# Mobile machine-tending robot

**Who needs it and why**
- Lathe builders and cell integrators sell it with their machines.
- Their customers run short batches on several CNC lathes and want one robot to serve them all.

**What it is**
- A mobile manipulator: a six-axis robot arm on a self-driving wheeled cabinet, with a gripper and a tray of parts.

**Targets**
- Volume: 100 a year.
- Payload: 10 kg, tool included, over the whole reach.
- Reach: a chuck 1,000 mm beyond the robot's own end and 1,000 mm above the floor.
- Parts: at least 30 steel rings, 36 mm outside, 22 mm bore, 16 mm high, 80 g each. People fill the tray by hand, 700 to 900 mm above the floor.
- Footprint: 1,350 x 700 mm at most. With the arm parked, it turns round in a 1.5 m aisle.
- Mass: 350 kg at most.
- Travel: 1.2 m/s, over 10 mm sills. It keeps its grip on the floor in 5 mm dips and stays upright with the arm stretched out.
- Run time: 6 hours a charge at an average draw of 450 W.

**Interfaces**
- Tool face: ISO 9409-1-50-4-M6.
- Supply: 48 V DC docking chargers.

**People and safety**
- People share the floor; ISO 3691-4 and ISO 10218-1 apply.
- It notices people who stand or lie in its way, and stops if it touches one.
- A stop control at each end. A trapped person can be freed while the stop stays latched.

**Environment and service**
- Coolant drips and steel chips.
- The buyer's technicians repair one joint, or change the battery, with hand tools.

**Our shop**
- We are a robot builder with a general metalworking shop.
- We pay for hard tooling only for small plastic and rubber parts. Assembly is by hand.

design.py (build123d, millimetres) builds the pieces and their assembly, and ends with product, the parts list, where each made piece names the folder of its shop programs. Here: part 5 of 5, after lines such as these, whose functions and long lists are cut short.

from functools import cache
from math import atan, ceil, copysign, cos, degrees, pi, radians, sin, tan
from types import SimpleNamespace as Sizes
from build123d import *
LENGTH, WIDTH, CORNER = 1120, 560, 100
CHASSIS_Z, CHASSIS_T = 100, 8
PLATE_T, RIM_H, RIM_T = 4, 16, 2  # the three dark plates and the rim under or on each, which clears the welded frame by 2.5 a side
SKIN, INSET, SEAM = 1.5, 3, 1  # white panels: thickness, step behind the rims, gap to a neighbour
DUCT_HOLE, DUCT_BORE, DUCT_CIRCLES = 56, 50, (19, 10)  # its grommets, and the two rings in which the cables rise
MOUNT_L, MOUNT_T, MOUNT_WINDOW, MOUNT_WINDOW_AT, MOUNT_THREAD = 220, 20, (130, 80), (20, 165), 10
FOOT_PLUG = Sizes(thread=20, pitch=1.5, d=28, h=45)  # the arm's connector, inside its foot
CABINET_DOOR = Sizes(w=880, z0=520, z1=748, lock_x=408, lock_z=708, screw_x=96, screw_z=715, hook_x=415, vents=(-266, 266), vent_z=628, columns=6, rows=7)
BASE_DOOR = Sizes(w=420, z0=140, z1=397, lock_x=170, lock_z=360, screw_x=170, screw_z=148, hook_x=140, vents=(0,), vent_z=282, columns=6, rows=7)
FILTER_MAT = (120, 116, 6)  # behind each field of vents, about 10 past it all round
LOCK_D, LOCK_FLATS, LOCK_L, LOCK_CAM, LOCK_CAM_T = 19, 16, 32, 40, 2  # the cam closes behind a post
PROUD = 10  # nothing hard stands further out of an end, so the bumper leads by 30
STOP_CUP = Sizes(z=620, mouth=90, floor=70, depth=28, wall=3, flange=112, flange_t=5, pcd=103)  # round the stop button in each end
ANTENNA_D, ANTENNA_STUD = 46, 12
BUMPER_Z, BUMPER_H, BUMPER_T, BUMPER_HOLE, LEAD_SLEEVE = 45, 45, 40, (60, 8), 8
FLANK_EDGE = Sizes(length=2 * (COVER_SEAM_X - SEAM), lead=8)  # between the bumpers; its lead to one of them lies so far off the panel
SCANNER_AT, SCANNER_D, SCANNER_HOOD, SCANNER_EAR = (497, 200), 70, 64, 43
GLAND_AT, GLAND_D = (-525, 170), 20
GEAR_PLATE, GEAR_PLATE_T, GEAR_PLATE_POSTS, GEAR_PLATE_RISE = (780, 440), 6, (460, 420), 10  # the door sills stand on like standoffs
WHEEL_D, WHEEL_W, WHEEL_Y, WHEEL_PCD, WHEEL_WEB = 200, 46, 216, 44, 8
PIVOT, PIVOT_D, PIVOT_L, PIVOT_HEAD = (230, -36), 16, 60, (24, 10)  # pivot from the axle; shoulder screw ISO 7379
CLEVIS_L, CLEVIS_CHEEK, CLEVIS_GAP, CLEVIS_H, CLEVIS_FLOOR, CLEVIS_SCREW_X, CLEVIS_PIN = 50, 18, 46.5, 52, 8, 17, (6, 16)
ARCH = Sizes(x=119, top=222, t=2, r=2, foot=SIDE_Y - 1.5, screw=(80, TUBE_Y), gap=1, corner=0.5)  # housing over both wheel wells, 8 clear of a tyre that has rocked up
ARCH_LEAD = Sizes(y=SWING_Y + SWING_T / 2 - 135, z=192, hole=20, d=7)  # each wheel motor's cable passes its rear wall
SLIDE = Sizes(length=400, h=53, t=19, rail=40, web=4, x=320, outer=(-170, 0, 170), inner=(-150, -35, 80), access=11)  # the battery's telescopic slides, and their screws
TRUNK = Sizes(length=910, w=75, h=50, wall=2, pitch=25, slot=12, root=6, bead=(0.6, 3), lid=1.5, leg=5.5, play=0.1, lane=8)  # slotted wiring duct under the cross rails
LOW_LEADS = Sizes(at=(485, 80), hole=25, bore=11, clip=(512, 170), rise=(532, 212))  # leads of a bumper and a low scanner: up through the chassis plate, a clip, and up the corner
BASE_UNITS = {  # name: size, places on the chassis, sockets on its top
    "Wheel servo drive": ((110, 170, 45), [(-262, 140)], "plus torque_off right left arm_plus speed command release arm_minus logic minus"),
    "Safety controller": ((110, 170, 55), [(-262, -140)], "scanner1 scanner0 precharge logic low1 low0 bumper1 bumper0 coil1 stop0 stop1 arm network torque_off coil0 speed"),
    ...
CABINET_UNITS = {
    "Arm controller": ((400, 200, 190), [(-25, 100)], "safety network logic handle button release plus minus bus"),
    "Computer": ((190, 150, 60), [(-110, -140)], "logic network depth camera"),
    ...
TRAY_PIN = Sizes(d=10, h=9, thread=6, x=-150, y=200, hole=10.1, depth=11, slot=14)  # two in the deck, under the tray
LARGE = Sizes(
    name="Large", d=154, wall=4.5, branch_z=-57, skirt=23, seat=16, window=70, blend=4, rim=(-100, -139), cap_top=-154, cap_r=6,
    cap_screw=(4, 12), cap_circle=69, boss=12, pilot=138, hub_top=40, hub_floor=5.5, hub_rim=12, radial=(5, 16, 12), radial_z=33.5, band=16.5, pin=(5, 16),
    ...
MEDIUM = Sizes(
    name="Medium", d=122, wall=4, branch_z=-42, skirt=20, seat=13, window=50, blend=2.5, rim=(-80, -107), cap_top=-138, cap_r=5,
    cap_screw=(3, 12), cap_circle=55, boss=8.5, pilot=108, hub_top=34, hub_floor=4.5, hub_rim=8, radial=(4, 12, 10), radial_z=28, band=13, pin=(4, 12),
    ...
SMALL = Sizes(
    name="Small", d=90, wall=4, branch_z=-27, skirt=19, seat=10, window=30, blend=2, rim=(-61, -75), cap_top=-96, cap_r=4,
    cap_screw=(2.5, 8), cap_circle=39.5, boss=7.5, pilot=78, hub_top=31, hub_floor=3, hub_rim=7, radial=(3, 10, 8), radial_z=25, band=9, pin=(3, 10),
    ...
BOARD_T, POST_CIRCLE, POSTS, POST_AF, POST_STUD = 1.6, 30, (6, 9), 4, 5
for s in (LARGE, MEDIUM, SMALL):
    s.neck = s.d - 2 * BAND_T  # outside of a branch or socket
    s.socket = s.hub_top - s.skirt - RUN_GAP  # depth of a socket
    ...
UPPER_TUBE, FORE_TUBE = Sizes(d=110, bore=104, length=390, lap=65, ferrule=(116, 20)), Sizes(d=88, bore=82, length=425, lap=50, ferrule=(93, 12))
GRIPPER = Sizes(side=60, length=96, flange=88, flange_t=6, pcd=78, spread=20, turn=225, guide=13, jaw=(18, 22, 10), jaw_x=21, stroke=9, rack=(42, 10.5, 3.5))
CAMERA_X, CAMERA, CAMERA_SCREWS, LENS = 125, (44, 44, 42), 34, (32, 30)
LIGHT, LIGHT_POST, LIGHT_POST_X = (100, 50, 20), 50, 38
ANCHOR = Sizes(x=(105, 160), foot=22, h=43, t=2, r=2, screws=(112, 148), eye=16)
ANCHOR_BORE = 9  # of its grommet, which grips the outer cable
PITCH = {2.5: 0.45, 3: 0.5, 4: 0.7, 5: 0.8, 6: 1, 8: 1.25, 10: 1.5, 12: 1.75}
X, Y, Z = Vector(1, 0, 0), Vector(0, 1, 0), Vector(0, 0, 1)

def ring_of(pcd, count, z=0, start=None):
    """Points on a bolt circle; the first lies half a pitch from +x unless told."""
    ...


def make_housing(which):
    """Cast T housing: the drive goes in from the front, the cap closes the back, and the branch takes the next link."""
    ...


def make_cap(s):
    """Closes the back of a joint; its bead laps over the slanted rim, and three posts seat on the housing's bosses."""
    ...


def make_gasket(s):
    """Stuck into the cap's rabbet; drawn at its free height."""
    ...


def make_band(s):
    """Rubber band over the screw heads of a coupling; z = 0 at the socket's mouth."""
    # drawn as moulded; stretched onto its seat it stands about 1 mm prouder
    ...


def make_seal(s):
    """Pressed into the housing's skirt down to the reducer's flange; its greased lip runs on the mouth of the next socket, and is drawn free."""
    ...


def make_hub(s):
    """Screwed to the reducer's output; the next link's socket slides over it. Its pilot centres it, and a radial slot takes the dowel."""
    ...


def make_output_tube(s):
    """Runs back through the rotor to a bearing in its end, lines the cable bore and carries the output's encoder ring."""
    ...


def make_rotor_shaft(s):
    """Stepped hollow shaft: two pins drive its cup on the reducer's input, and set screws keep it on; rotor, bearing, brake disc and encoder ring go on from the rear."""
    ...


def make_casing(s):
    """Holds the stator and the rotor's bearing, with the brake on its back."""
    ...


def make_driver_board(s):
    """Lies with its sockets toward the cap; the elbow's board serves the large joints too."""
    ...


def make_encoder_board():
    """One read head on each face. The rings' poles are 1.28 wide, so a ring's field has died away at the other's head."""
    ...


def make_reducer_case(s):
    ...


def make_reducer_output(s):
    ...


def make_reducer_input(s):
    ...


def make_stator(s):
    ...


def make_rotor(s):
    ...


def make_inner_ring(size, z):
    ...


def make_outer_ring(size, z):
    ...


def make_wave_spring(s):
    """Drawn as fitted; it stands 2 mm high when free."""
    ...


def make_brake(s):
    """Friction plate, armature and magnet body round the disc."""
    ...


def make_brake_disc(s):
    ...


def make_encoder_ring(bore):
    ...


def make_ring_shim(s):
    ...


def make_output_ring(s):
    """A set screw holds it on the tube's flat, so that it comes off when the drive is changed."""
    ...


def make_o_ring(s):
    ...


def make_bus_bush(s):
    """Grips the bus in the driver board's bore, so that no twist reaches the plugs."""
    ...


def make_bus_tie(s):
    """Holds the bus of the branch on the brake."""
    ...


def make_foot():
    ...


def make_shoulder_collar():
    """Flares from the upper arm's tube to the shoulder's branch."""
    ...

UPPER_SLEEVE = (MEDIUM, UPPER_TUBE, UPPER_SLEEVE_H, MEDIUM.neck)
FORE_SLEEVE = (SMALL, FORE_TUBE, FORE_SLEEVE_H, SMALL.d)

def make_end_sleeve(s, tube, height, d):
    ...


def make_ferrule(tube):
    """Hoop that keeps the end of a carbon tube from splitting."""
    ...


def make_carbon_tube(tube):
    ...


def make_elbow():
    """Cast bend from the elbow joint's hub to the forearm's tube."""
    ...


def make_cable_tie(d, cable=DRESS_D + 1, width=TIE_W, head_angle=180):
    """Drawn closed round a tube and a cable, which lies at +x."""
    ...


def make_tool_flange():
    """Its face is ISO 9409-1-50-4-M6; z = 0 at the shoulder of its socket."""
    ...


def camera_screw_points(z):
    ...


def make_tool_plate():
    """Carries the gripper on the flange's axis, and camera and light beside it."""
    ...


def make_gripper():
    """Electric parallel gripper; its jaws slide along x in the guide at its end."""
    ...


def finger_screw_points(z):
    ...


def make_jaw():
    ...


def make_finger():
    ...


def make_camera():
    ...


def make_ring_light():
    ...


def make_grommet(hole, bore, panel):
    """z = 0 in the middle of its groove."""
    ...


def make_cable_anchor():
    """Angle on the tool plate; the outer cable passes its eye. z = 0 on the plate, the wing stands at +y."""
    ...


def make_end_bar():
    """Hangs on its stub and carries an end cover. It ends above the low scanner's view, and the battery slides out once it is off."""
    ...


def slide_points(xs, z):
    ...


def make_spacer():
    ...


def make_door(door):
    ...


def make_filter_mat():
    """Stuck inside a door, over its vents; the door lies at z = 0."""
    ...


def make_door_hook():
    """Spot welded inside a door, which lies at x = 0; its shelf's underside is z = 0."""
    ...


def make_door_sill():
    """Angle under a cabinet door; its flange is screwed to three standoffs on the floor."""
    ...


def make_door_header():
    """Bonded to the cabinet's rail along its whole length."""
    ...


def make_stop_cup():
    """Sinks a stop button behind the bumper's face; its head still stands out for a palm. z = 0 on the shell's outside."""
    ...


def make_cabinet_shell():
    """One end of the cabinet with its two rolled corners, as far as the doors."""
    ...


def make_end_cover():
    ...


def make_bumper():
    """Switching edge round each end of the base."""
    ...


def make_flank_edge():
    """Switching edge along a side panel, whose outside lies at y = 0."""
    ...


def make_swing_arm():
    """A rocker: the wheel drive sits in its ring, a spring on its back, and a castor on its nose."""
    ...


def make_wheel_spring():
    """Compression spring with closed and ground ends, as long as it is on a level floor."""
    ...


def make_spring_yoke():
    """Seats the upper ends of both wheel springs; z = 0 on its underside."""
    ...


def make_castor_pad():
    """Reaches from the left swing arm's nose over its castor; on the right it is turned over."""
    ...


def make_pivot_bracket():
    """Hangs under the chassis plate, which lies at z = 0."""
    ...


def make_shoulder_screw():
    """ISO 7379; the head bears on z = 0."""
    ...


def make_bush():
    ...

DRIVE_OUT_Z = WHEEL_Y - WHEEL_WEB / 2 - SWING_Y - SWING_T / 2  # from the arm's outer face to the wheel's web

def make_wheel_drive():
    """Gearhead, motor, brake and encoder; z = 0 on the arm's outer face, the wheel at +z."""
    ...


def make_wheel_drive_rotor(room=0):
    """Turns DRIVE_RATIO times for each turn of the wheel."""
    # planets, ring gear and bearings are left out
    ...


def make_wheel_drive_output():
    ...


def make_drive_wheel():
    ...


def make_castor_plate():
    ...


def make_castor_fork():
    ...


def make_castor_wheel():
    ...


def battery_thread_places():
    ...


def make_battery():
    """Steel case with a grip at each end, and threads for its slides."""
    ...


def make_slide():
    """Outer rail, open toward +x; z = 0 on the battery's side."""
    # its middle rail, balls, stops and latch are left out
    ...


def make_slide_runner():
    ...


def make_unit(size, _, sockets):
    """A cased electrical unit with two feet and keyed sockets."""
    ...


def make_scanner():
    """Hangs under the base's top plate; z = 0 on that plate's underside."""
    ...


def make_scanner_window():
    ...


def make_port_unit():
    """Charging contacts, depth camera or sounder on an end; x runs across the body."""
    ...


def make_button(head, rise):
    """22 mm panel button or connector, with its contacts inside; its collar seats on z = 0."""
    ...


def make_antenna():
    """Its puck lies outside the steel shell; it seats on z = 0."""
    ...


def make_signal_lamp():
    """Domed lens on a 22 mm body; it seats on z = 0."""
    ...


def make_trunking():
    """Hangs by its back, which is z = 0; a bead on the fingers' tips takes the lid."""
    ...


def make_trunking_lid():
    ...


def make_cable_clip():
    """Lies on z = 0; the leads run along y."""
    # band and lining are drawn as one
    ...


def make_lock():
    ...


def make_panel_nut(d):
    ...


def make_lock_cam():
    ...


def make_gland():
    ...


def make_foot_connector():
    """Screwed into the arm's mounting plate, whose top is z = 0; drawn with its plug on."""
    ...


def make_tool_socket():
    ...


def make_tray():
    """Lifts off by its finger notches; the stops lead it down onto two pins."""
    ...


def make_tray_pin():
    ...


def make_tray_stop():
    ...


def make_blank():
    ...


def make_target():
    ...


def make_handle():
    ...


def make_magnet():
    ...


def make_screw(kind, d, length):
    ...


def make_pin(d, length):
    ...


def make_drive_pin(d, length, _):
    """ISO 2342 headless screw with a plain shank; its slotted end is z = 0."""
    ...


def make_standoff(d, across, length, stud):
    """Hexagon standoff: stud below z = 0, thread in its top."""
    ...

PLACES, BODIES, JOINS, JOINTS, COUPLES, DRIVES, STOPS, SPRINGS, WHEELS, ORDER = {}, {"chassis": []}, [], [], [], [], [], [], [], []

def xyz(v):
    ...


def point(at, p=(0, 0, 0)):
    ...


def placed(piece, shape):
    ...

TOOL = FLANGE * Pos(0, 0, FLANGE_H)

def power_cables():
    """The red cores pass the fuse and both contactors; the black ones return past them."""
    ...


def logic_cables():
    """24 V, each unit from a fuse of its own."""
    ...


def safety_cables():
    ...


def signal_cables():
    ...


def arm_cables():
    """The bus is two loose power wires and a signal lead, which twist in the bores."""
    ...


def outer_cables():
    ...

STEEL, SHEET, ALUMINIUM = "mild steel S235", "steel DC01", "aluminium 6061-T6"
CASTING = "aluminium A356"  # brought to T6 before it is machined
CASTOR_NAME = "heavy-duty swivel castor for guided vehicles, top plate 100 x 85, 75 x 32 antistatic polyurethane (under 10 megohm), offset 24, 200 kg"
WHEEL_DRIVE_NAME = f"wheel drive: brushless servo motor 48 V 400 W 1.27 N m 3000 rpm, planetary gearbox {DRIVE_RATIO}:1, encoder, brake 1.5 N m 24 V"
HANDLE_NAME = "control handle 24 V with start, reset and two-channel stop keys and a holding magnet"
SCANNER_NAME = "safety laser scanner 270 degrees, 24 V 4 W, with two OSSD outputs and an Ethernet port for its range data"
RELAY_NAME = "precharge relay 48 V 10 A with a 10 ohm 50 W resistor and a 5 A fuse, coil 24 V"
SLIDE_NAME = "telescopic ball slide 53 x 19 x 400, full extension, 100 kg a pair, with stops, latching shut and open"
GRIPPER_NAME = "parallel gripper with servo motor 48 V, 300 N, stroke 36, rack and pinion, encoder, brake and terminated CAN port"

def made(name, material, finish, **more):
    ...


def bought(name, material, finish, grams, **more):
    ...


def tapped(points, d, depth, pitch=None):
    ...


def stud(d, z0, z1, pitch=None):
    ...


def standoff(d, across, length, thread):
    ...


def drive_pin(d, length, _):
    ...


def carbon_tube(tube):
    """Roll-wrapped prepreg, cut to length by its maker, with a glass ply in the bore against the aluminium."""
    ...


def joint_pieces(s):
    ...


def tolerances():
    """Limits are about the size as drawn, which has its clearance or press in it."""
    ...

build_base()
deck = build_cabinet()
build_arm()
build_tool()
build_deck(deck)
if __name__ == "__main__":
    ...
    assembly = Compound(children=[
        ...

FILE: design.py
        *placed("Base end cover", make_end_cover()),  # Base end cover
        *placed("Base door", make_door(BASE_DOOR)),  # Base door
        *placed("Cabinet shell", make_cabinet_shell()),  # Cabinet shell
        *placed("Cabinet door", make_door(CABINET_DOOR)),  # Cabinet door
        *placed("Cabinet door sill", make_door_sill()),  # Cabinet door sill
        *placed("Cabinet door header", make_door_header()),  # Cabinet door header
        *placed("Door hook", make_door_hook()),  # Door hook
        *placed("Stop button cup", make_stop_cup()),  # Stop button cup
        *placed("End bar", make_end_bar()),  # End bar
        *placed("Swing arm", make_swing_arm()),  # Swing arm
        *placed("Pivot bracket", make_pivot_bracket()),  # Pivot bracket
        *placed("Castor pad", make_castor_pad()),  # Castor pad
        *placed("Wheel spring", make_wheel_spring()),  # Wheel spring
        *placed("Spring yoke", make_spring_yoke()),  # Spring yoke
        *placed("Yoke post", make_spacer()),  # Yoke post
        *placed("Tray", make_tray()),  # Tray
        *placed("Tray stop", make_tray_stop()),  # Tray stop
        *placed("Calibration plate", make_target()),  # Calibration plate
        *placed("Arm foot", make_foot()),  # Arm foot
        *placed("Shoulder housing", make_housing("shoulder")),  # Shoulder housing
        *placed("Elbow housing", make_housing("elbow")),  # Elbow housing
        *placed("Wrist housing", make_housing("wrist")),  # Wrist housing
        *placed("Long wrist housing", make_housing("long wrist")),  # Long wrist housing
        *placed("Shoulder collar", make_shoulder_collar()),  # Shoulder collar
        *placed("Upper arm sleeve", make_end_sleeve(*UPPER_SLEEVE)),  # Upper arm sleeve
        *placed("Forearm sleeve", make_end_sleeve(*FORE_SLEEVE)),  # Forearm sleeve
        *placed("Elbow bend", make_elbow()),  # Elbow bend
        *placed("Upper arm ferrule", make_ferrule(UPPER_TUBE)),  # Upper arm ferrule
        *placed("Upper arm tube", make_carbon_tube(UPPER_TUBE)),  # Upper arm tube
        *placed("Upper arm strap", make_cable_tie(UPPER_TUBE.d)),  # Upper arm strap
        *placed("Forearm ferrule", make_ferrule(FORE_TUBE)),  # Forearm ferrule
        *placed("Forearm tube", make_carbon_tube(FORE_TUBE)),  # Forearm tube
        *placed("Forearm strap", make_cable_tie(FORE_TUBE.d)),  # Forearm strap
        *placed("Tool flange", make_tool_flange()),  # Tool flange
        *placed("Tool plate", make_tool_plate()),  # Tool plate
        *placed("Gripper finger", make_finger()),  # Gripper finger
        *placed("Cable anchor", make_cable_anchor()),  # Cable anchor
        *placed("Encoder board", make_encoder_board()),  # Encoder board
        *placed("Arm driver board", make_driver_board(MEDIUM)),  # Arm driver board
        *placed("Wrist driver board", make_driver_board(SMALL)),  # Wrist driver board
        *placed("Large cap", make_cap(LARGE)),  # Large cap

        *placed("Large cap gasket", make_gasket(LARGE)),  # Large cap gasket
        *placed("Large band", make_band(LARGE)),  # Large band
        *placed("Large joint seal", make_seal(LARGE)),  # Large joint seal
        *placed("Large hub", make_hub(LARGE)),  # Large hub
        *placed("Large output tube", make_output_tube(LARGE)),  # Large output tube
        *placed("Large rotor shaft", make_rotor_shaft(LARGE)),  # Large rotor shaft
        *placed("Large motor casing", make_casing(LARGE)),  # Large motor casing
        *placed("Large reducer", make_reducer_case(LARGE)),  # Large reducer
        *placed("Large reducer output", make_reducer_output(LARGE)),  # Large reducer output
        *placed("Large reducer input", make_reducer_input(LARGE)),  # Large reducer input
        *placed("Large motor stator", make_stator(LARGE)),  # Large motor stator
        *placed("Large motor rotor", make_rotor(LARGE)),  # Large motor rotor
        *placed("Large bearing inner ring", make_inner_ring(LARGE.bearing, LARGE.bearing_z)),  # Large bearing inner ring
        *placed("Large bearing outer ring", make_outer_ring(LARGE.bearing, LARGE.bearing_z)),  # Large bearing outer ring
        *placed("Large tube bearing inner ring", make_inner_ring(LARGE.steady, LARGE.ring_z[0])),  # Large tube bearing inner ring
        *placed("Large tube bearing outer ring", make_outer_ring(LARGE.steady, LARGE.ring_z[0])),  # Large tube bearing outer ring
        *placed("Large wave spring", make_wave_spring(LARGE)),  # Large wave spring
        *placed("Large brake", make_brake(LARGE)),  # Large brake
        *placed("Large brake disc", make_brake_disc(LARGE)),  # Large brake disc
        *placed("Large ring shim", make_ring_shim(LARGE)),  # Large ring shim
        *placed("Large motor encoder ring", make_encoder_ring(LARGE.ring_seat)),  # Large motor encoder ring
        *placed("Large output encoder ring", make_output_ring(LARGE)),  # Large output encoder ring
        *placed("Large O-ring", make_o_ring(LARGE)),  # Large O-ring
        *placed("Large bus bush", make_bus_bush(LARGE)),  # Large bus bush
        *placed("Large bus tie", make_bus_tie(LARGE)),  # Large bus tie
        *placed("Medium cap", make_cap(MEDIUM)),  # Medium cap
        *placed("Medium cap gasket", make_gasket(MEDIUM)),  # Medium cap gasket
        *placed("Medium band", make_band(MEDIUM)),  # Medium band
        *placed("Medium joint seal", make_seal(MEDIUM)),  # Medium joint seal
        *placed("Medium hub", make_hub(MEDIUM)),  # Medium hub
        *placed("Medium output tube", make_output_tube(MEDIUM)),  # Medium output tube
        *placed("Medium rotor shaft", make_rotor_shaft(MEDIUM)),  # Medium rotor shaft
        *placed("Medium motor casing", make_casing(MEDIUM)),  # Medium motor casing
        *placed("Medium reducer", make_reducer_case(MEDIUM)),  # Medium reducer
        *placed("Medium reducer output", make_reducer_output(MEDIUM)),  # Medium reducer output
        *placed("Medium reducer input", make_reducer_input(MEDIUM)),  # Medium reducer input
        *placed("Medium motor stator", make_stator(MEDIUM)),  # Medium motor stator
        *placed("Medium motor rotor", make_rotor(MEDIUM)),  # Medium motor rotor
        *placed("Medium bearing inner ring", make_inner_ring(MEDIUM.bearing, MEDIUM.bearing_z)),  # Medium bearing inner ring
        *placed("Medium bearing outer ring", make_outer_ring(MEDIUM.bearing, MEDIUM.bearing_z)),  # Medium bearing outer ring
        *placed("Medium tube bearing inner ring", make_inner_ring(MEDIUM.steady, MEDIUM.ring_z[0])),  # Medium tube bearing inner ring
        *placed("Medium tube bearing outer ring", make_outer_ring(MEDIUM.steady, MEDIUM.ring_z[0])),  # Medium tube bearing outer ring
        *placed("Medium wave spring", make_wave_spring(MEDIUM)),  # Medium wave spring
        *placed("Medium brake", make_brake(MEDIUM)),  # Medium brake
        *placed("Medium brake disc", make_brake_disc(MEDIUM)),  # Medium brake disc
        *placed("Medium ring shim", make_ring_shim(MEDIUM)),  # Medium ring shim
        *placed("Medium motor encoder ring", make_encoder_ring(MEDIUM.ring_seat)),  # Medium motor encoder ring
        *placed("Medium output encoder ring", make_output_ring(MEDIUM)),  # Medium output encoder ring
        *placed("Medium O-ring", make_o_ring(MEDIUM)),  # Medium O-ring
        *placed("Medium bus bush", make_bus_bush(MEDIUM)),  # Medium bus bush
        *placed("Medium bus tie", make_bus_tie(MEDIUM)),  # Medium bus tie
        *placed("Small cap", make_cap(SMALL)),  # Small cap
        *placed("Small cap gasket", make_gasket(SMALL)),  # Small cap gasket
        *placed("Small band", make_band(SMALL)),  # Small band
        *placed("Small joint seal", make_seal(SMALL)),  # Small joint seal
        *placed("Small hub", make_hub(SMALL)),  # Small hub
        *placed("Small output tube", make_output_tube(SMALL)),  # Small output tube
        *placed("Small rotor shaft", make_rotor_shaft(SMALL)),  # Small rotor shaft
        *placed("Small motor casing", make_casing(SMALL)),  # Small motor casing
        *placed("Small reducer", make_reducer_case(SMALL)),  # Small reducer
        *placed("Small reducer output", make_reducer_output(SMALL)),  # Small reducer output
        *placed("Small reducer input", make_reducer_input(SMALL)),  # Small reducer input
        *placed("Small motor stator", make_stator(SMALL)),  # Small motor stator
        *placed("Small motor rotor", make_rotor(SMALL)),  # Small motor rotor
        *placed("Small bearing inner ring", make_inner_ring(SMALL.bearing, SMALL.bearing_z)),  # Small bearing inner ring
        *placed("Small bearing outer ring", make_outer_ring(SMALL.bearing, SMALL.bearing_z)),  # Small bearing outer ring
        *placed("Small tube bearing inner ring", make_inner_ring(SMALL.steady, SMALL.ring_z[0])),  # Small tube bearing inner ring
        *placed("Small tube bearing outer ring", make_outer_ring(SMALL.steady, SMALL.ring_z[0])),  # Small tube bearing outer ring
        *placed("Small wave spring", make_wave_spring(SMALL)),  # Small wave spring
        *placed("Small brake", make_brake(SMALL)),  # Small brake
        *placed("Small brake disc", make_brake_disc(SMALL)),  # Small brake disc
        *placed("Small ring shim", make_ring_shim(SMALL)),  # Small ring shim
        *placed("Small motor encoder ring", make_encoder_ring(SMALL.ring_seat)),  # Small motor encoder ring
        *placed("Small output encoder ring", make_output_ring(SMALL)),  # Small output encoder ring
        *placed("Small O-ring", make_o_ring(SMALL)),  # Small O-ring
        *placed("Small bus bush", make_bus_bush(SMALL)),  # Small bus bush
        *placed("Small bus tie", make_bus_tie(SMALL)),  # Small bus tie
        *placed("Castor plate", make_castor_plate()),  # Castor plate
        *placed("Castor fork", make_castor_fork()),  # Castor fork
        *placed("Castor wheel", make_castor_wheel()),  # Castor wheel
        *placed("Wheel drive", make_wheel_drive()),  # Wheel drive
        *placed("Wheel drive rotor", make_wheel_drive_rotor()),  # Wheel drive rotor
        *placed("Wheel drive output", make_wheel_drive_output()),  # Wheel drive output
        *placed("Drive wheel", make_drive_wheel()),  # Drive wheel
        *placed("Pivot bush", make_bush()),  # Pivot bush
        *placed("Pivot screw", make_shoulder_screw()),  # Pivot screw
        *placed("Battery", make_battery()),  # Battery
        *placed("Battery slide", make_slide()),  # Battery slide
        *placed("Battery slide runner", make_slide_runner()),  # Battery slide runner
        *placed("Wheel servo drive", make_unit(*BASE_UNITS["Wheel servo drive"])),  # Wheel servo drive
        *placed("Safety controller", make_unit(*BASE_UNITS["Safety controller"])),  # Safety controller
        *placed("Contactor", make_unit(*BASE_UNITS["Contactor"])),  # Contactor
        *placed("Precharge relay", make_unit(*BASE_UNITS["Precharge relay"])),  # Precharge relay
        *placed("Fuse holder", make_unit(*BASE_UNITS["Fuse holder"])),  # Fuse holder
        *placed("Arm controller", make_unit(*CABINET_UNITS["Arm controller"])),  # Arm controller
        *placed("Computer", make_unit(*CABINET_UNITS["Computer"])),  # Computer
        *placed("Navigation controller", make_unit(*CABINET_UNITS["Navigation controller"])),  # Navigation controller
        *placed("Converter", make_unit(*CABINET_UNITS["Converter"])),  # Converter
        *placed("Network switch", make_unit(*CABINET_UNITS["Network switch"])),  # Network switch
        *placed("Branch fuses", make_unit(*CABINET_UNITS["Branch fuses"])),  # Branch fuses
        *placed("Release relay", make_unit(*CABINET_UNITS["Release relay"])),  # Release relay
        *placed("Trunking", make_trunking()),  # Trunking
        *placed("Trunking lid", make_trunking_lid()),  # Trunking lid
        *placed("Cable clip", make_cable_clip()),  # Cable clip
        *placed("Laser scanner", make_scanner()),  # Laser scanner
        *placed("Laser scanner window", make_scanner_window()),  # Laser scanner window
        *placed("Bumper", make_bumper()),  # Bumper
        *placed("Flank edge", make_flank_edge()),  # Flank edge
        *placed("Depth camera", make_port_unit()),  # Depth camera
        *placed("Sounder", make_port_unit()),  # Sounder
        *placed("Signal lamp", make_signal_lamp()),  # Signal lamp
        *placed("Charging contacts", make_port_unit()),  # Charging contacts
        *placed("Emergency stop button", make_button(40, STOP_CUP.depth + PROUD)),  # Emergency stop button
        *placed("Power button", make_button(22, PROUD)),  # Power button
        *placed("Arm release button", make_button(22, PROUD)),  # Arm release button
        *placed("Wheel release key", make_button(20, PROUD)),  # Wheel release key
        *placed("Handle connector", make_button(16, PROUD)),  # Handle connector
        *placed("Charger socket", make_button(24, PROUD)),  # Charger socket
        *placed("Foot connector", make_foot_connector()),  # Foot connector
        *placed("Button nut", make_panel_nut(22)),  # Button nut
        *placed("Antenna", make_antenna()),  # Antenna
        *placed("Grommet", make_grommet(ANCHOR.eye, ANCHOR_BORE, ANCHOR.t)),  # Grommet
        *placed("Duct grommet", make_grommet(DUCT_HOLE, DUCT_BORE, PLATE_T)),  # Duct grommet
        *placed("Chassis grommet", make_grommet(LOW_LEADS.hole, LOW_LEADS.bore, CHASSIS_T)),  # Chassis grommet
        *placed("Wheel housing grommet", make_grommet(ARCH_LEAD.hole, ARCH_LEAD.d, ARCH.t)),  # Wheel housing grommet
        *placed("Tray pin", make_tray_pin()),  # Tray pin
        *placed("Door lock", make_lock()),  # Door lock
        *placed("Door lock nut", make_panel_nut(LOCK_D)),  # Door lock nut
        *placed("Door lock cam", make_lock_cam()),  # Door lock cam
        *placed("Filter mat", make_filter_mat()),  # Filter mat
        *placed("Cable gland", make_gland()),  # Cable gland
        *placed("Gland nut", make_panel_nut(GLAND_D)),  # Gland nut
        *placed("Control handle", make_handle()),  # Control handle
        *placed("Control handle magnet", make_magnet()),  # Control handle magnet
        *placed("Workpiece", make_blank()),  # Workpiece
        *placed("Tool socket", make_tool_socket()),  # Tool socket
        *placed("Gripper", make_gripper()),  # Gripper
        *placed("Gripper jaw", make_jaw()),  # Gripper jaw
        *placed("Camera", make_camera()),  # Camera
        *placed("Ring light", make_ring_light()),  # Ring light
        *placed("Encoder standoff", make_standoff(2.5, POST_AF, POSTS[0], POST_STUD)),  # Encoder standoff
        *placed("Driver standoff", make_standoff(2.5, POST_AF, POSTS[1], POST_STUD)),  # Driver standoff
        *placed("Plate standoff", make_standoff(4, 7, GEAR_PLATE_RISE, PLATE_T)),  # Plate standoff
        *placed("Light post", make_standoff(4, 7, LIGHT_POST, 8)),  # Light post
        *placed("Drive pin M2.5x8", make_drive_pin(*SMALL.dog)),  # Drive pin M2.5x8
        *placed("Drive pin M3x8", make_drive_pin(*MEDIUM.dog)),  # Drive pin M3x8
        *placed("Drive pin M4x10", make_drive_pin(*LARGE.dog)),  # Drive pin M4x10
        *placed("Button screw M3x6, thread lock", make_screw("ISO7380", 3, 6)),  # Button screw M3x6, thread lock
        *placed("Button screw M4x8, thread lock", make_screw("ISO7380", 4, 8)),  # Button screw M4x8, thread lock
        *placed("Button screw M8x12, thread lock", make_screw("ISO7380", 8, 12)),  # Button screw M8x12, thread lock
        *placed("Cap screw M10x35, thread lock", make_screw("ISO4762", 10, 35)),  # Cap screw M10x35, thread lock
        *placed("Cap screw M10x45, thread lock", make_screw("ISO4762", 10, 45)),  # Cap screw M10x45, thread lock
        *placed("Cap screw M2.5x10, thread lock", make_screw("ISO4762", 2.5, 10)),  # Cap screw M2.5x10, thread lock
        *placed("Cap screw M2.5x8, nylon patch", make_screw("ISO4762", 2.5, 8)),  # Cap screw M2.5x8, nylon patch
        *placed("Cap screw M2.5x8, thread lock", make_screw("ISO4762", 2.5, 8)),  # Cap screw M2.5x8, thread lock
        *placed("Cap screw M3x12, nylon patch", make_screw("ISO4762", 3, 12)),  # Cap screw M3x12, nylon patch
        *placed("Cap screw M3x12, thread lock", make_screw("ISO4762", 3, 12)),  # Cap screw M3x12, thread lock
        *placed("Cap screw M3x16, thread lock", make_screw("ISO4762", 3, 16)),  # Cap screw M3x16, thread lock
        *placed("Cap screw M3x8, thread lock", make_screw("ISO4762", 3, 8)),  # Cap screw M3x8, thread lock
        *placed("Cap screw M3x8, 12.9, thread lock", make_screw("ISO4762", 3, 8)),  # Cap screw M3x8, 12.9, thread lock
        *placed("Cap screw M4x10, thread lock", make_screw("ISO4762", 4, 10)),  # Cap screw M4x10, thread lock
        *placed("Cap screw M4x10, 12.9, thread lock", make_screw("ISO4762", 4, 10)),  # Cap screw M4x10, 12.9, thread lock
        *placed("Cap screw M4x12, nylon patch", make_screw("ISO4762", 4, 12)),  # Cap screw M4x12, nylon patch
        *placed("Cap screw M4x12, thread lock", make_screw("ISO4762", 4, 12)),  # Cap screw M4x12, thread lock
        *placed("Cap screw M4x16, thread lock", make_screw("ISO4762", 4, 16)),  # Cap screw M4x16, thread lock
        *placed("Cap screw M4x20, thread lock", make_screw("ISO4762", 4, 20)),  # Cap screw M4x20, thread lock
        *placed("Cap screw M4x35, thread lock", make_screw("ISO4762", 4, 35)),  # Cap screw M4x35, thread lock
        *placed("Cap screw M5x12, thread lock", make_screw("ISO4762", 5, 12)),  # Cap screw M5x12, thread lock
        *placed("Cap screw M5x12, 12.9, thread lock", make_screw("ISO4762", 5, 12)),  # Cap screw M5x12, 12.9, thread lock
        *placed("Cap screw M5x16, thread lock", make_screw("ISO4762", 5, 16)),  # Cap screw M5x16, thread lock
        *placed("Cap screw M5x20, thread lock", make_screw("ISO4762", 5, 20)),  # Cap screw M5x20, thread lock
        *placed("Cap screw M5x8, thread lock", make_screw("ISO4762", 5, 8)),  # Cap screw M5x8, thread lock
        *placed("Cap screw M6x16, thread lock", make_screw("ISO4762", 6, 16)),  # Cap screw M6x16, thread lock
        *placed("Cap screw M6x25, thread lock", make_screw("ISO4762", 6, 25)),  # Cap screw M6x25, thread lock
        *placed("Cap screw M6x35, thread lock", make_screw("ISO4762", 6, 35)),  # Cap screw M6x35, thread lock
        *placed("Cap screw M6x60, thread lock", make_screw("ISO4762", 6, 60)),  # Cap screw M6x60, thread lock
        *placed("Cap screw M8x20, thread lock", make_screw("ISO4762", 8, 20)),  # Cap screw M8x20, thread lock
        *placed("Cap screw M8x30, thread lock", make_screw("ISO4762", 8, 30)),  # Cap screw M8x30, thread lock
        *placed("Countersunk screw M3x10, thread lock", make_screw("ISO10642", 3, 10)),  # Countersunk screw M3x10, thread lock
        *placed("Countersunk screw M4x12, thread lock", make_screw("ISO10642", 4, 12)),  # Countersunk screw M4x12, thread lock
        *placed("Countersunk screw M5x16, thread lock", make_screw("ISO10642", 5, 16)),  # Countersunk screw M5x16, thread lock
        *placed("Dowel 3x10", make_pin(3, 10)),  # Dowel 3x10
        *placed("Dowel 4x12", make_pin(4, 12)),  # Dowel 4x12
        *placed("Dowel 5x16", make_pin(5, 16)),  # Dowel 5x16
        *placed("Dowel 6x16", make_pin(6, 16)),  # Dowel 6x16
        *placed("Dowel 8x24", make_pin(8, 24)),  # Dowel 8x24
        *placed("Set screw M2.5x4, thread lock", make_screw("ISO4026", 2.5, 4)),  # Set screw M2.5x4, thread lock
        *placed("Set screw M3x3, thread lock", make_screw("ISO4026", 3, 3)),  # Set screw M3x3, thread lock
        *placed("Set screw M4x4, thread lock", make_screw("ISO4026", 4, 4)),  # Set screw M4x4, thread lock
    ])
    product = {
        "name": "Mobile manipulator robot with a six-axis carbon fibre arm",
        "yearly": 100,
        "pieces": {
            "Chassis plate": made("Chassis plate", STEEL, "dark grey paint"),
            "Bottom rail": made("Bottom rail", STEEL, "dark grey paint"),
            "Base post": made("Base post", STEEL, "dark grey paint"),
            "Base top rail": made("Base top rail", STEEL, "dark grey paint"),
            "Cross rail": made("Cross rail", STEEL, "dark grey paint"),
            "Floor beam": made("Floor beam", STEEL, "dark grey paint"),
            "Slide carrier": made("Slide carrier", STEEL, "zinc steel"),
            "Wheel housing": made("Wheel housing", "aluminium 5052-H32", "aluminium"),
            "Bumper rail": made("Bumper rail", STEEL, "dark grey paint"),
            "End stub": made("End stub", STEEL, "dark grey paint"),
            "Cabinet post": made("Cabinet post", STEEL, "dark grey paint"),
            "Cabinet end post": made("Cabinet end post", STEEL, "dark grey paint"),
            "Cabinet rail": made("Cabinet rail", STEEL, "dark grey paint"),
            "Base top": made("Base top", STEEL, "#3a3f48 paint"),
            "Cabinet floor": made("Cabinet floor", STEEL, "#565c5c paint"),
            "Deck": made("Deck", STEEL, "#7a827c paint"),
            "Rim": made("Rim", STEEL, "#4c5258 paint"),
            "Cabinet spacer": made("Cabinet spacer", STEEL, "black paint"),
            "Cable duct": made("Cable duct", STEEL, "black paint"),
            "Cabinet sill": made("Cabinet sill", STEEL, "dark grey paint"),
            "Door lug": made("Door lug", STEEL, "dark grey paint"),
            "Door rest": made("Door rest", STEEL, "dark grey paint"),
            "Arm mounting plate": made("Arm mounting plate", STEEL, "dark grey paint"),
            "Equipment plate": made("Equipment plate", "aluminium 5052-H32", "aluminium"),
            "Base side panel": made("Base side panel", SHEET, "#e9ecf2 paint"),
            "Base end cover": made("Base end cover", SHEET, "#e9ecf2 paint"),
            "Base door": made("Base door", SHEET, "#e9ecf2 paint"),
            "Cabinet shell": made("Cabinet shell", SHEET, "#e9ecf2 paint"),
            "Cabinet door": made("Cabinet door", SHEET, "#e9ecf2 paint"),
            "Cabinet door sill": made("Cabinet door sill", SHEET, "#e9ecf2 paint"),
            "Cabinet door header": made("Cabinet door header", SHEET, "#e9ecf2 paint"),
            "Door hook": made("Door hook", SHEET, "#e9ecf2 paint"),
            "Stop button cup": made("Stop button cup", ALUMINIUM, "yellow paint"),
            "End bar": made("End bar", ALUMINIUM, "aluminium"),
            "Swing arm": made("Swing arm", ALUMINIUM, "aluminium"),
            "Pivot bracket": made("Pivot bracket", ALUMINIUM, "aluminium"),
            "Castor pad": made("Castor pad", STEEL, "zinc steel"),
            "Wheel spring": made("Wheel spring", "spring steel", "zinc steel"),
            "Spring yoke": made("Spring yoke", ALUMINIUM, "aluminium"),
            "Yoke post": made("Cabinet spacer", STEEL, "dark grey paint"),
            "Tray": made("Tray", "acetal (POM)", "white plastic"),
            "Tray stop": made("Tray stop", "acetal (POM)", "white plastic"),
            "Calibration plate": made("Calibration plate", "acrylic", "white plastic"),
            "Arm foot": made("Arm foot", ALUMINIUM, "#26282c paint"),
            "Shoulder housing": made("Shoulder housing", CASTING, "#f0a818 paint"),
            "Elbow housing": made("Elbow housing", CASTING, "#f0a818 paint"),
            "Wrist housing": made("Wrist housing", CASTING, "#f0a818 paint"),
            "Long wrist housing": made("Long wrist housing", CASTING, "#f0a818 paint"),
            "Shoulder collar": made("Shoulder collar", ALUMINIUM, "#4a4e55 paint"),
            "Upper arm sleeve": made("Upper arm sleeve", ALUMINIUM, "#3a3e45 paint"),
            "Forearm sleeve": made("Forearm sleeve", ALUMINIUM, "#3a3e45 paint"),
            "Elbow bend": made("Elbow bend", CASTING, "#454a52 paint"),
            "Upper arm ferrule": made("Upper arm ferrule", ALUMINIUM, "#e8701c paint"),
            "Upper arm tube": carbon_tube(UPPER_TUBE),
            "Upper arm strap": bought("cable tie 8 x 450", "PA6", "black plastic", 5, flexible=True),
            "Forearm ferrule": made("Forearm ferrule", ALUMINIUM, "#e8701c paint"),
            "Forearm tube": carbon_tube(FORE_TUBE),
            "Forearm strap": bought("cable tie 8 x 450", "PA6", "black plastic", 5, flexible=True),
            "Tool flange": made("Tool flange", ALUMINIUM, "#26282c paint"),
            "Tool plate": made("Tool plate", ALUMINIUM, "#26282c paint"),
            "Gripper finger": made("Gripper finger", ALUMINIUM, "#26282c paint"),
            "Cable anchor": made("Cable anchor", "aluminium 5052-H32", "#26282c paint"),
            "Encoder board": made("Encoder board", "FR4", "green"),
            "Arm driver board": made("Arm driver board", "FR4", "green"),
            "Wrist driver board": made("Wrist driver board", "FR4", "green"),
            "Castor plate": bought(CASTOR_NAME, "zinc steel", "zinc steel", 360),
            "Castor fork": bought(CASTOR_NAME, "zinc steel", "zinc steel", 400),
            "Castor wheel": bought(CASTOR_NAME, "polyurethane", "grey plastic", 330),
            "Wheel drive": bought(WHEEL_DRIVE_NAME, "steel", "black paint", 3770),
            "Wheel drive rotor": bought(WHEEL_DRIVE_NAME, "steel", "bright steel", 430),
            "Wheel drive output": bought(WHEEL_DRIVE_NAME, "steel", "bright steel", 750, threads=tapped(ring_of(WHEEL_PCD, 4, DRIVE_OUT_Z), 8, -15)),
            "Drive wheel": bought("drive wheel 200 x 46, polyurethane tread on an iron centre, 400 kg", "polyurethane", "#d9661f plastic", 3600),
            "Pivot bush": bought("flanged sintered bush 16 x 22 x 16, flange 28 x 3", "sintered bronze", "bronze", 24),
            "Pivot screw": bought("shoulder screw 16 x 60, M12, ISO 7379, 12.9, with thread lock", "alloy steel", "blackened steel", 140, threads=stud(12, -PIVOT_L, -PIVOT_L - CLEVIS_CHEEK)),
            "Battery": bought("LiFePO4 battery 48 V 60 Ah with management system, thermistors, protection, remote on/off and two switched, fused charging ports", "steel", "#22406b paint", 30000,
                              threads=[{"male": False, "d": 5, "pitch": PITCH[5], "from": xyz(at.position), "to": xyz(point(at, Z * -12))} for at in battery_thread_places()]),
            "Battery slide": bought(SLIDE_NAME, "zinc steel", "zinc steel", 800, threads=tapped(slide_points(SLIDE.outer, SLIDE.t), 5, -SLIDE.web)),
            "Battery slide runner": bought(SLIDE_NAME, "zinc steel", "zinc steel", 350),
            "Wheel servo drive": bought("two-axis servo drive 48 V 2 x 30 A, logic 24 V, with brake outputs, brake release input, encoder outputs and safe torque off", "aluminium", "grey paint", 1000),
            "Safety controller": bought("safety controller 24 V, two channels, with speed monitor and Ethernet", "aluminium", "yellow plastic", 700),
            "Contactor": bought("DC contactor 48 V 100 A with mirror contact, coil 24 V with suppressor", "aluminium", "black plastic", 420),
            "Precharge relay": bought(RELAY_NAME, "aluminium", "black plastic", 150),
            "Release relay": bought(RELAY_NAME, "aluminium", "black plastic", 150),
            "Fuse holder": bought("fuse block 48 V with fuses of 80 A, 15 A and 7.5 A and a negative bar", "aluminium", "black plastic", 220),
            "Arm controller": bought("robot arm controller 19 to 72 V DC, logic 24 V, with a 40 A breaker on its output, a second supply input for brake release, safety inputs, fan and brake chopper", "aluminium", "grey paint", 4500),
            "Computer": bought("fanless industrial computer 24 V 45 W, with PoE port", "aluminium", "grey paint", 1800),
            "Navigation controller": bought("navigation controller 24 V 18 W, with gyro, WLAN and switched outputs for lamps and sounders", "aluminium", "grey paint", 900),
            "Converter": bought("DC-DC converter 48 V to 24 V 350 W", "aluminium", "grey paint", 700),
            "Network switch": bought("gigabit switch with eight ports, 24 V 7 W", "aluminium", "grey paint", 380),
            "Branch fuses": bought("fuse block 24 V with six fuses of 4 A", "aluminium", "black plastic", 250),
            "Laser scanner": bought(SCANNER_NAME, "aluminium", "black paint", 450, threads=tapped([Y * SCANNER_EAR, -Y * SCANNER_EAR], 4, -10)),
            "Laser scanner window": bought(SCANNER_NAME, "PC", "black plastic", 80),
            "Bumper": bought("self-adhesive safety switching edge 45 x 40, 720 long, 5 mm to switch and 25 mm overtravel, with a socket in one end for a second edge in series", "rubber EPDM", "black rubber", 700),
            "Flank edge": bought(f"self-adhesive safety switching edge 45 x 40, {FLANK_EDGE.length} long, 5 mm to switch and 25 mm overtravel, with a short plug lead at one end", "rubber EPDM", "black rubber", 870),
            "Depth camera": bought("depth camera 5 V 3 W, USB", "aluminium", "black plastic", 140),
            "Sounder": bought("flat multi-tone sounder 24 V 2 W, 85 dB, IP65", "ABS", "black plastic", 90),
            "Signal lamp": bought("multicolour LED signal lamp for a 22 mm hole, dome 50, 24 V 2 W, steady and flashing", "PC", "#f2b233 plastic", 45, threads=stud(22, 0, -12, 1.5)),
            "Trunking": bought(f"slotted wiring duct {TRUNK.w} x {TRUNK.h}, cut to {TRUNK.length}", "PVC", "grey plastic", 370),
            "Trunking lid": bought(f"snap-on lid for a wiring duct {TRUNK.w} wide, cut to {TRUNK.length}", "PVC", "grey plastic", 175, flexible=True),
            "Cable clip": bought("P-clip 10 mm, band 12 wide, rubber-lined steel", "zinc steel", "zinc steel", 6),
            "Chassis grommet": bought("slit rubber grommet for a 25 mm hole, 25 x 11, 8 mm panel", "rubber", "black rubber", 7, flexible=True),
            "Wheel housing grommet": bought("slit rubber grommet for a 20 mm hole, 20 x 7, 2 mm panel", "rubber", "black rubber", 3, flexible=True),
            "Charging contacts": bought("charging contact block 60 V 40 A, two poles", "PA6", "black plastic", 200),
            "Emergency stop button": bought("emergency stop button 22 mm, 40 mm head, twist release, two break contacts 24 V 3 A", "PA6", "red plastic", 45, threads=stud(22, 0, -12, 1.5)),
            "Power button": bought("latching push button 22 mm, 24 V", "PA6", "green plastic", 20, threads=stud(22, 0, -12, 1.5)),
            "Arm release button": bought("hold-to-run push button 22 mm, two contacts 24 V", "PA6", "blue plastic", 20, threads=stud(22, 0, -12, 1.5)),
            "Wheel release key": bought("key switch 22 mm, two contacts 24 V 3 A", "PA6", "chrome", 40, threads=stud(22, 0, -12, 1.5)),
            "Handle connector": bought("panel connector 22 mm with its plug, 8 poles, 24 V", "PA6", "grey plastic", 30, threads=stud(22, 0, -12, 1.5)),
            "Charger socket": bought("panel socket 22 mm with cap, 60 V 20 A, for a hand charger", "PA6", "black plastic", 30, threads=stud(22, 0, -12, 1.5)),
            "Foot connector": bought("hybrid circular connector with its plug, M20 bulkhead, two poles 60 V 40 A and four for signals", "brass", "nickel", 110, threads=stud(FOOT_PLUG.thread, 0, -MOUNT_T, FOOT_PLUG.pitch)),
            "Button nut": bought("panel nut M22 x 1.5", "zinc steel", "zinc steel", 6, threads=tapped([-Z * SKIN], 22, -4, 1.5)),
            "Antenna": bought("WLAN puck antenna 2.4 and 5 GHz for a 22 mm hole", "ABS", "black plastic", 30, threads=stud(22, 0, -ANTENNA_STUD, 1.5)),
            "Grommet": bought(f"slit rubber grommet for a 16 mm hole, 16 x {ANCHOR_BORE}, 2 mm panel", "rubber", "black rubber", 1.7, flexible=True),
            "Duct grommet": bought("rubber grommet for a 56 mm hole, 56 x 50, 4 mm panel", "rubber", "black rubber", 7, flexible=True),
            "Tray pin": bought("locating pin 10 x 9 with a tapered nose and an M6 stud, with thread lock", "stainless steel", "stainless steel", 6, threads=stud(TRAY_PIN.thread, 0, -PLATE_T - 2)),
            "Door lock": bought("cam lock 19 x 32, keyed alike", "zinc", "chrome", 55, threads=stud(LOCK_D, 0, -LOCK_L, 1) + tapped([-Z * LOCK_L], 4, 10)),
            "Door lock nut": bought("lock nut M19 x 1", "zinc steel", "zinc steel", 5, threads=tapped([-Z * SKIN], LOCK_D, -4, 1)),
            "Door lock cam": bought("straight cam 40 for a cam lock", "zinc steel", "zinc steel", 15),
            "Filter mat": bought("open-cell foam filter mat {} x {} x {}, self-adhesive at its rim".format(*FILTER_MAT), "foam", "black foam", 2.5),
            "Cable gland": bought("cable gland M20 x 1.5", "brass", "nickel", 40, threads=stud(GLAND_D, 0, -8, 1.5)),
            "Gland nut": bought("lock nut M20 x 1.5", "brass", "nickel", 5, threads=tapped([-Z * SKIN], GLAND_D, -4, 1.5)),
            "Control handle": bought(HANDLE_NAME, "ABS", "white plastic", 260),
            "Control handle magnet": bought(HANDLE_NAME, "neodymium magnet", "nickel", 21),
            "Workpiece": bought("turned steel ring 36 x 22 x 16", "steel", "bright steel", 80, prop=True),
            "Tool socket": bought("panel socket M8, 4 poles, 48 V 4 A", "brass", "nickel", 8, threads=stud(8, 0, -6, 1)),
            "Gripper": bought(GRIPPER_NAME, "aluminium", "#8d9199 paint", 1050),
            "Gripper jaw": bought(GRIPPER_NAME, "steel", "blackened steel", 30, threads=tapped(finger_screw_points(0), 4, -8)),
            "Camera": bought("industrial camera with lens, PoE 48 V 4 W, with light output", "aluminium", "#3b3e44 paint", 190, threads=tapped([p - X * CAMERA_X for p in camera_screw_points(0)], 3, 8)),
            "Ring light": bought("LED ring light 100, 24 V 6 W", "aluminium", "black paint", 170),
            "Encoder standoff": standoff(2.5, POST_AF, POSTS[0], POST_STUD),
            "Driver standoff": standoff(2.5, POST_AF, POSTS[1], POST_STUD),
            "Plate standoff": standoff(4, 7, GEAR_PLATE_RISE, PLATE_T),
            "Light post": standoff(4, 7, LIGHT_POST, 8),
            "Drive pin M2.5x8": drive_pin(*SMALL.dog),
            "Drive pin M3x8": drive_pin(*MEDIUM.dog),
            "Drive pin M4x10": drive_pin(*LARGE.dog),
            "Button screw M3x6, thread lock": {"bought": "ISO7380 M3x6"},
            "Button screw M4x8, thread lock": {"bought": "ISO7380 M4x8"},
            "Button screw M8x12, thread lock": {"bought": "ISO7380 M8x12"},
            "Cap screw M10x35, thread lock": {"bought": "ISO4762 M10x35"},
            "Cap screw M10x45, thread lock": {"bought": "ISO4762 M10x45"},
            "Cap screw M2.5x10, thread lock": {"bought": "ISO4762 M2.5x10"},
            "Cap screw M2.5x8, nylon patch": {"bought": "ISO4762 M2.5x8"},
            "Cap screw M2.5x8, thread lock": {"bought": "ISO4762 M2.5x8"},
            "Cap screw M3x12, nylon patch": {"bought": "ISO4762 M3x12"},
            "Cap screw M3x12, thread lock": {"bought": "ISO4762 M3x12"},
            "Cap screw M3x16, thread lock": {"bought": "ISO4762 M3x16"},
            "Cap screw M3x8, thread lock": {"bought": "ISO4762 M3x8"},
            "Cap screw M3x8, 12.9, thread lock": {"bought": "ISO4762 M3x8"},
            "Cap screw M4x10, thread lock": {"bought": "ISO4762 M4x10"},
            "Cap screw M4x10, 12.9, thread lock": {"bought": "ISO4762 M4x10"},
            "Cap screw M4x12, nylon patch": {"bought": "ISO4762 M4x12"},
            "Cap screw M4x12, thread lock": {"bought": "ISO4762 M4x12"},
            "Cap screw M4x16, thread lock": {"bought": "ISO4762 M4x16"},
            "Cap screw M4x20, thread lock": {"bought": "ISO4762 M4x20"},
            "Cap screw M4x35, thread lock": {"bought": "ISO4762 M4x35"},
            "Cap screw M5x12, thread lock": {"bought": "ISO4762 M5x12"},
            "Cap screw M5x12, 12.9, thread lock": {"bought": "ISO4762 M5x12"},
            "Cap screw M5x16, thread lock": {"bought": "ISO4762 M5x16"},
            "Cap screw M5x20, thread lock": {"bought": "ISO4762 M5x20"},
            "Cap screw M5x8, thread lock": {"bought": "ISO4762 M5x8"},
            "Cap screw M6x16, thread lock": {"bought": "ISO4762 M6x16"},
            "Cap screw M6x25, thread lock": {"bought": "ISO4762 M6x25"},
            "Cap screw M6x35, thread lock": {"bought": "ISO4762 M6x35"},
            "Cap screw M6x60, thread lock": {"bought": "ISO4762 M6x60"},
            "Cap screw M8x20, thread lock": {"bought": "ISO4762 M8x20"},
            "Cap screw M8x30, thread lock": {"bought": "ISO4762 M8x30"},
            "Countersunk screw M3x10, thread lock": {"bought": "ISO10642 M3x10"},
            "Countersunk screw M4x12, thread lock": {"bought": "ISO10642 M4x12"},
            "Countersunk screw M5x16, thread lock": {"bought": "ISO10642 M5x16"},
            "Dowel 3x10": {"bought": "ISO2338 3x10"},
            "Dowel 4x12": {"bought": "ISO2338 4x12"},
            "Dowel 5x16": {"bought": "ISO2338 5x16"},
            "Dowel 6x16": {"bought": "ISO2338 6x16"},
            "Dowel 8x24": {"bought": "ISO2338 8x24"},
            "Set screw M2.5x4, thread lock": {"bought": "ISO4026 M2.5x4"},
            "Set screw M3x3, thread lock": {"bought": "ISO4026 M3x3"},
            "Set screw M4x4, thread lock": {"bought": "ISO4026 M4x4"},
            **joint_pieces(LARGE), **joint_pieces(MEDIUM), **joint_pieces(SMALL),
        },
        "bodies": BODIES, "joins": JOINS, "joints": JOINTS, "couples": COUPLES, "drives": DRIVES, "stops": STOPS, "springs": SPRINGS, "order": ORDER,
        "rolls": {"along": [1, 0, 0], "wheels": WHEELS},
        "tolerances": tolerances(),
        "tools": [{"on": "Tool flange-1", "at": xyz(TOOL.position), "payload_kg": 10}],  # the arm's rating, tool included; at full reach shoulder and elbow then work between their rated and peak torque

        # Rails
        #   48 V power, 16 mm2: battery, 60 Ah, 80 A fuse, two contactors in series, wheel servo drive (2 x 30 A peak), on to the arm controller; the negative returns by the fuse block's bar.
        #     The first contactor closes without load; the precharge relay then fills the links through 10 ohm across the second, which closes last.
        #   48 V arm bus, 40 A, 6 mm2, XT60 plugs: the arm controller's breaker, foot connector, and from board to board as far as the elbow. The controller plans moves within 1.9 kW.
        #     Motor currents, rated and peak: base and shoulder 16 and 38 A, elbow 9 and 22 A, wrists 3.5 and 8 A.
        #   48 V wrist bus, 1.5 mm2, XT30 plugs: from a 15 A fuse on the elbow's board. 48 V tool: from a 2 A fuse on the last board.
        #   48 V brake release, 1.5 mm2: a 7.5 A fuse of its own, ahead of the contactors, then the release relay with its 10 ohm, to the arm controller's second input, which feeds the arm bus.
        #   24 V logic, 14 A: 15 A fuse and converter, ahead of the contactors, then a 4 A fuse each for computer, navigation controller, network switch, safety controller,
        #     wheel servo drive and arm controller. That one feeds the handle and, limited to 1 A, the joints' boards, by a signal lead whose CAN pair ends in the gripper's terminator.
        #   48 V charge: contact block (40 A) and hand charger's socket (20 A) to the battery's charging ports, which its management system keeps dead until a charger answers.
        #   The power button switches the management system, and with it every rail.
        # Loads and inputs
        #   Each arm motor: red lead to its driver board. Each brake: blue lead to that board's brake switch. Both encoders: white lead from the encoder board.
        #   Each wheel motor with its encoder and brake: one hybrid cable to the wheel servo drive, which the navigation controller commands.
        #   Gripper: tool socket, from the last driver board. Camera and ring light: outer cable to the computer. Depth camera: computer. Antenna: navigation controller.
        #   Two signal lamps and two sounders, 2 W each: a lead each from the navigation controller. They flash and sound for 2 s before every start, and all the while that a
        #   scanner's field is reduced for docking; the lamps are steady amber while the arm is live, and red in a stop.
        #   Control handle: connector in the end, arm controller, and from there its stop and reset keys by a yellow lead to the safety controller.
        #   Two stop buttons, two bumpers, each with a flank's edge in series, and four scanners: two channels each to the safety controller. Yellow leads to the wheel servo drive carry safe torque off, and the
        #   wheels' speeds, which choose the scanners' fields. Each contactor's lead carries its coil and its mirror contact.
        #   Each scanner's ranges: a blue Ethernet lead to the switch, and from there to the navigation controller.
        # Stops
        #   Scanner or bumper: the wheels brake under power, then lose their torque and their brakes close; the arm halts and holds. The contactors stay in.
        #   Stop button or key: the same, then both contactors drop and every brake closes. Controllers, encoders and the reset key stay alive on 24 V.
        #   Arm release button, while held: one contact tells the arm controller, and the other closes the release relay on that controller's 24 V; both contactors stay open.
        #     The brakes open one at a time, in pulses, against shorted windings. They get 45 V, and the resistor lets no more than 58 W reach the arm.
        #   Wheel release key: 24 V to both wheel brakes with the torque off, so that the robot can be pushed.
        "cables": power_cables() + logic_cables() + safety_cables() + signal_cables() + arm_cables() + outer_cables(),
        "show": [
            {"move": {"roll": 250}, "seconds": 0.9},
            {"move": {"base": -12.8, "shoulder": 25.6, "elbow": 1, "wrist 1": -24.6, "wrist 3": 66, "grip": GRIPPER.stroke}, "seconds": 1},
            {"move": {"shoulder": 32.6, "elbow": -1.5, "wrist 1": -34.1}, "seconds": 0.5},
            {"move": {"grip": 3.4}, "seconds": 0.3},
            {"move": {"shoulder": 12, "elbow": 4, "wrist 1": -8}, "seconds": 0.6},
            {"move": {"base": 72, "shoulder": 40, "elbow": 11, "wrist 1": -119, "wrist 2": 32, "wrist 3": -45}, "seconds": 1.5},
            {"move": {"grip": GRIPPER.stroke}, "seconds": 0.3},
            {"move": {"base": 0, "shoulder": 0, "elbow": 0, "wrist 1": 0, "wrist 2": 0, "wrist 3": 0, "grip": -GRIPPER.stroke}, "seconds": 1.3},
        ],
        "spec": {"grams": 280000, "size": [LENGTH + 2 * (BUMPER_T - INSET), WIDTH + 2 * (BUMPER_T - INSET), None], "volts": 48, "watts": 450, "run_hours": 6},
    }
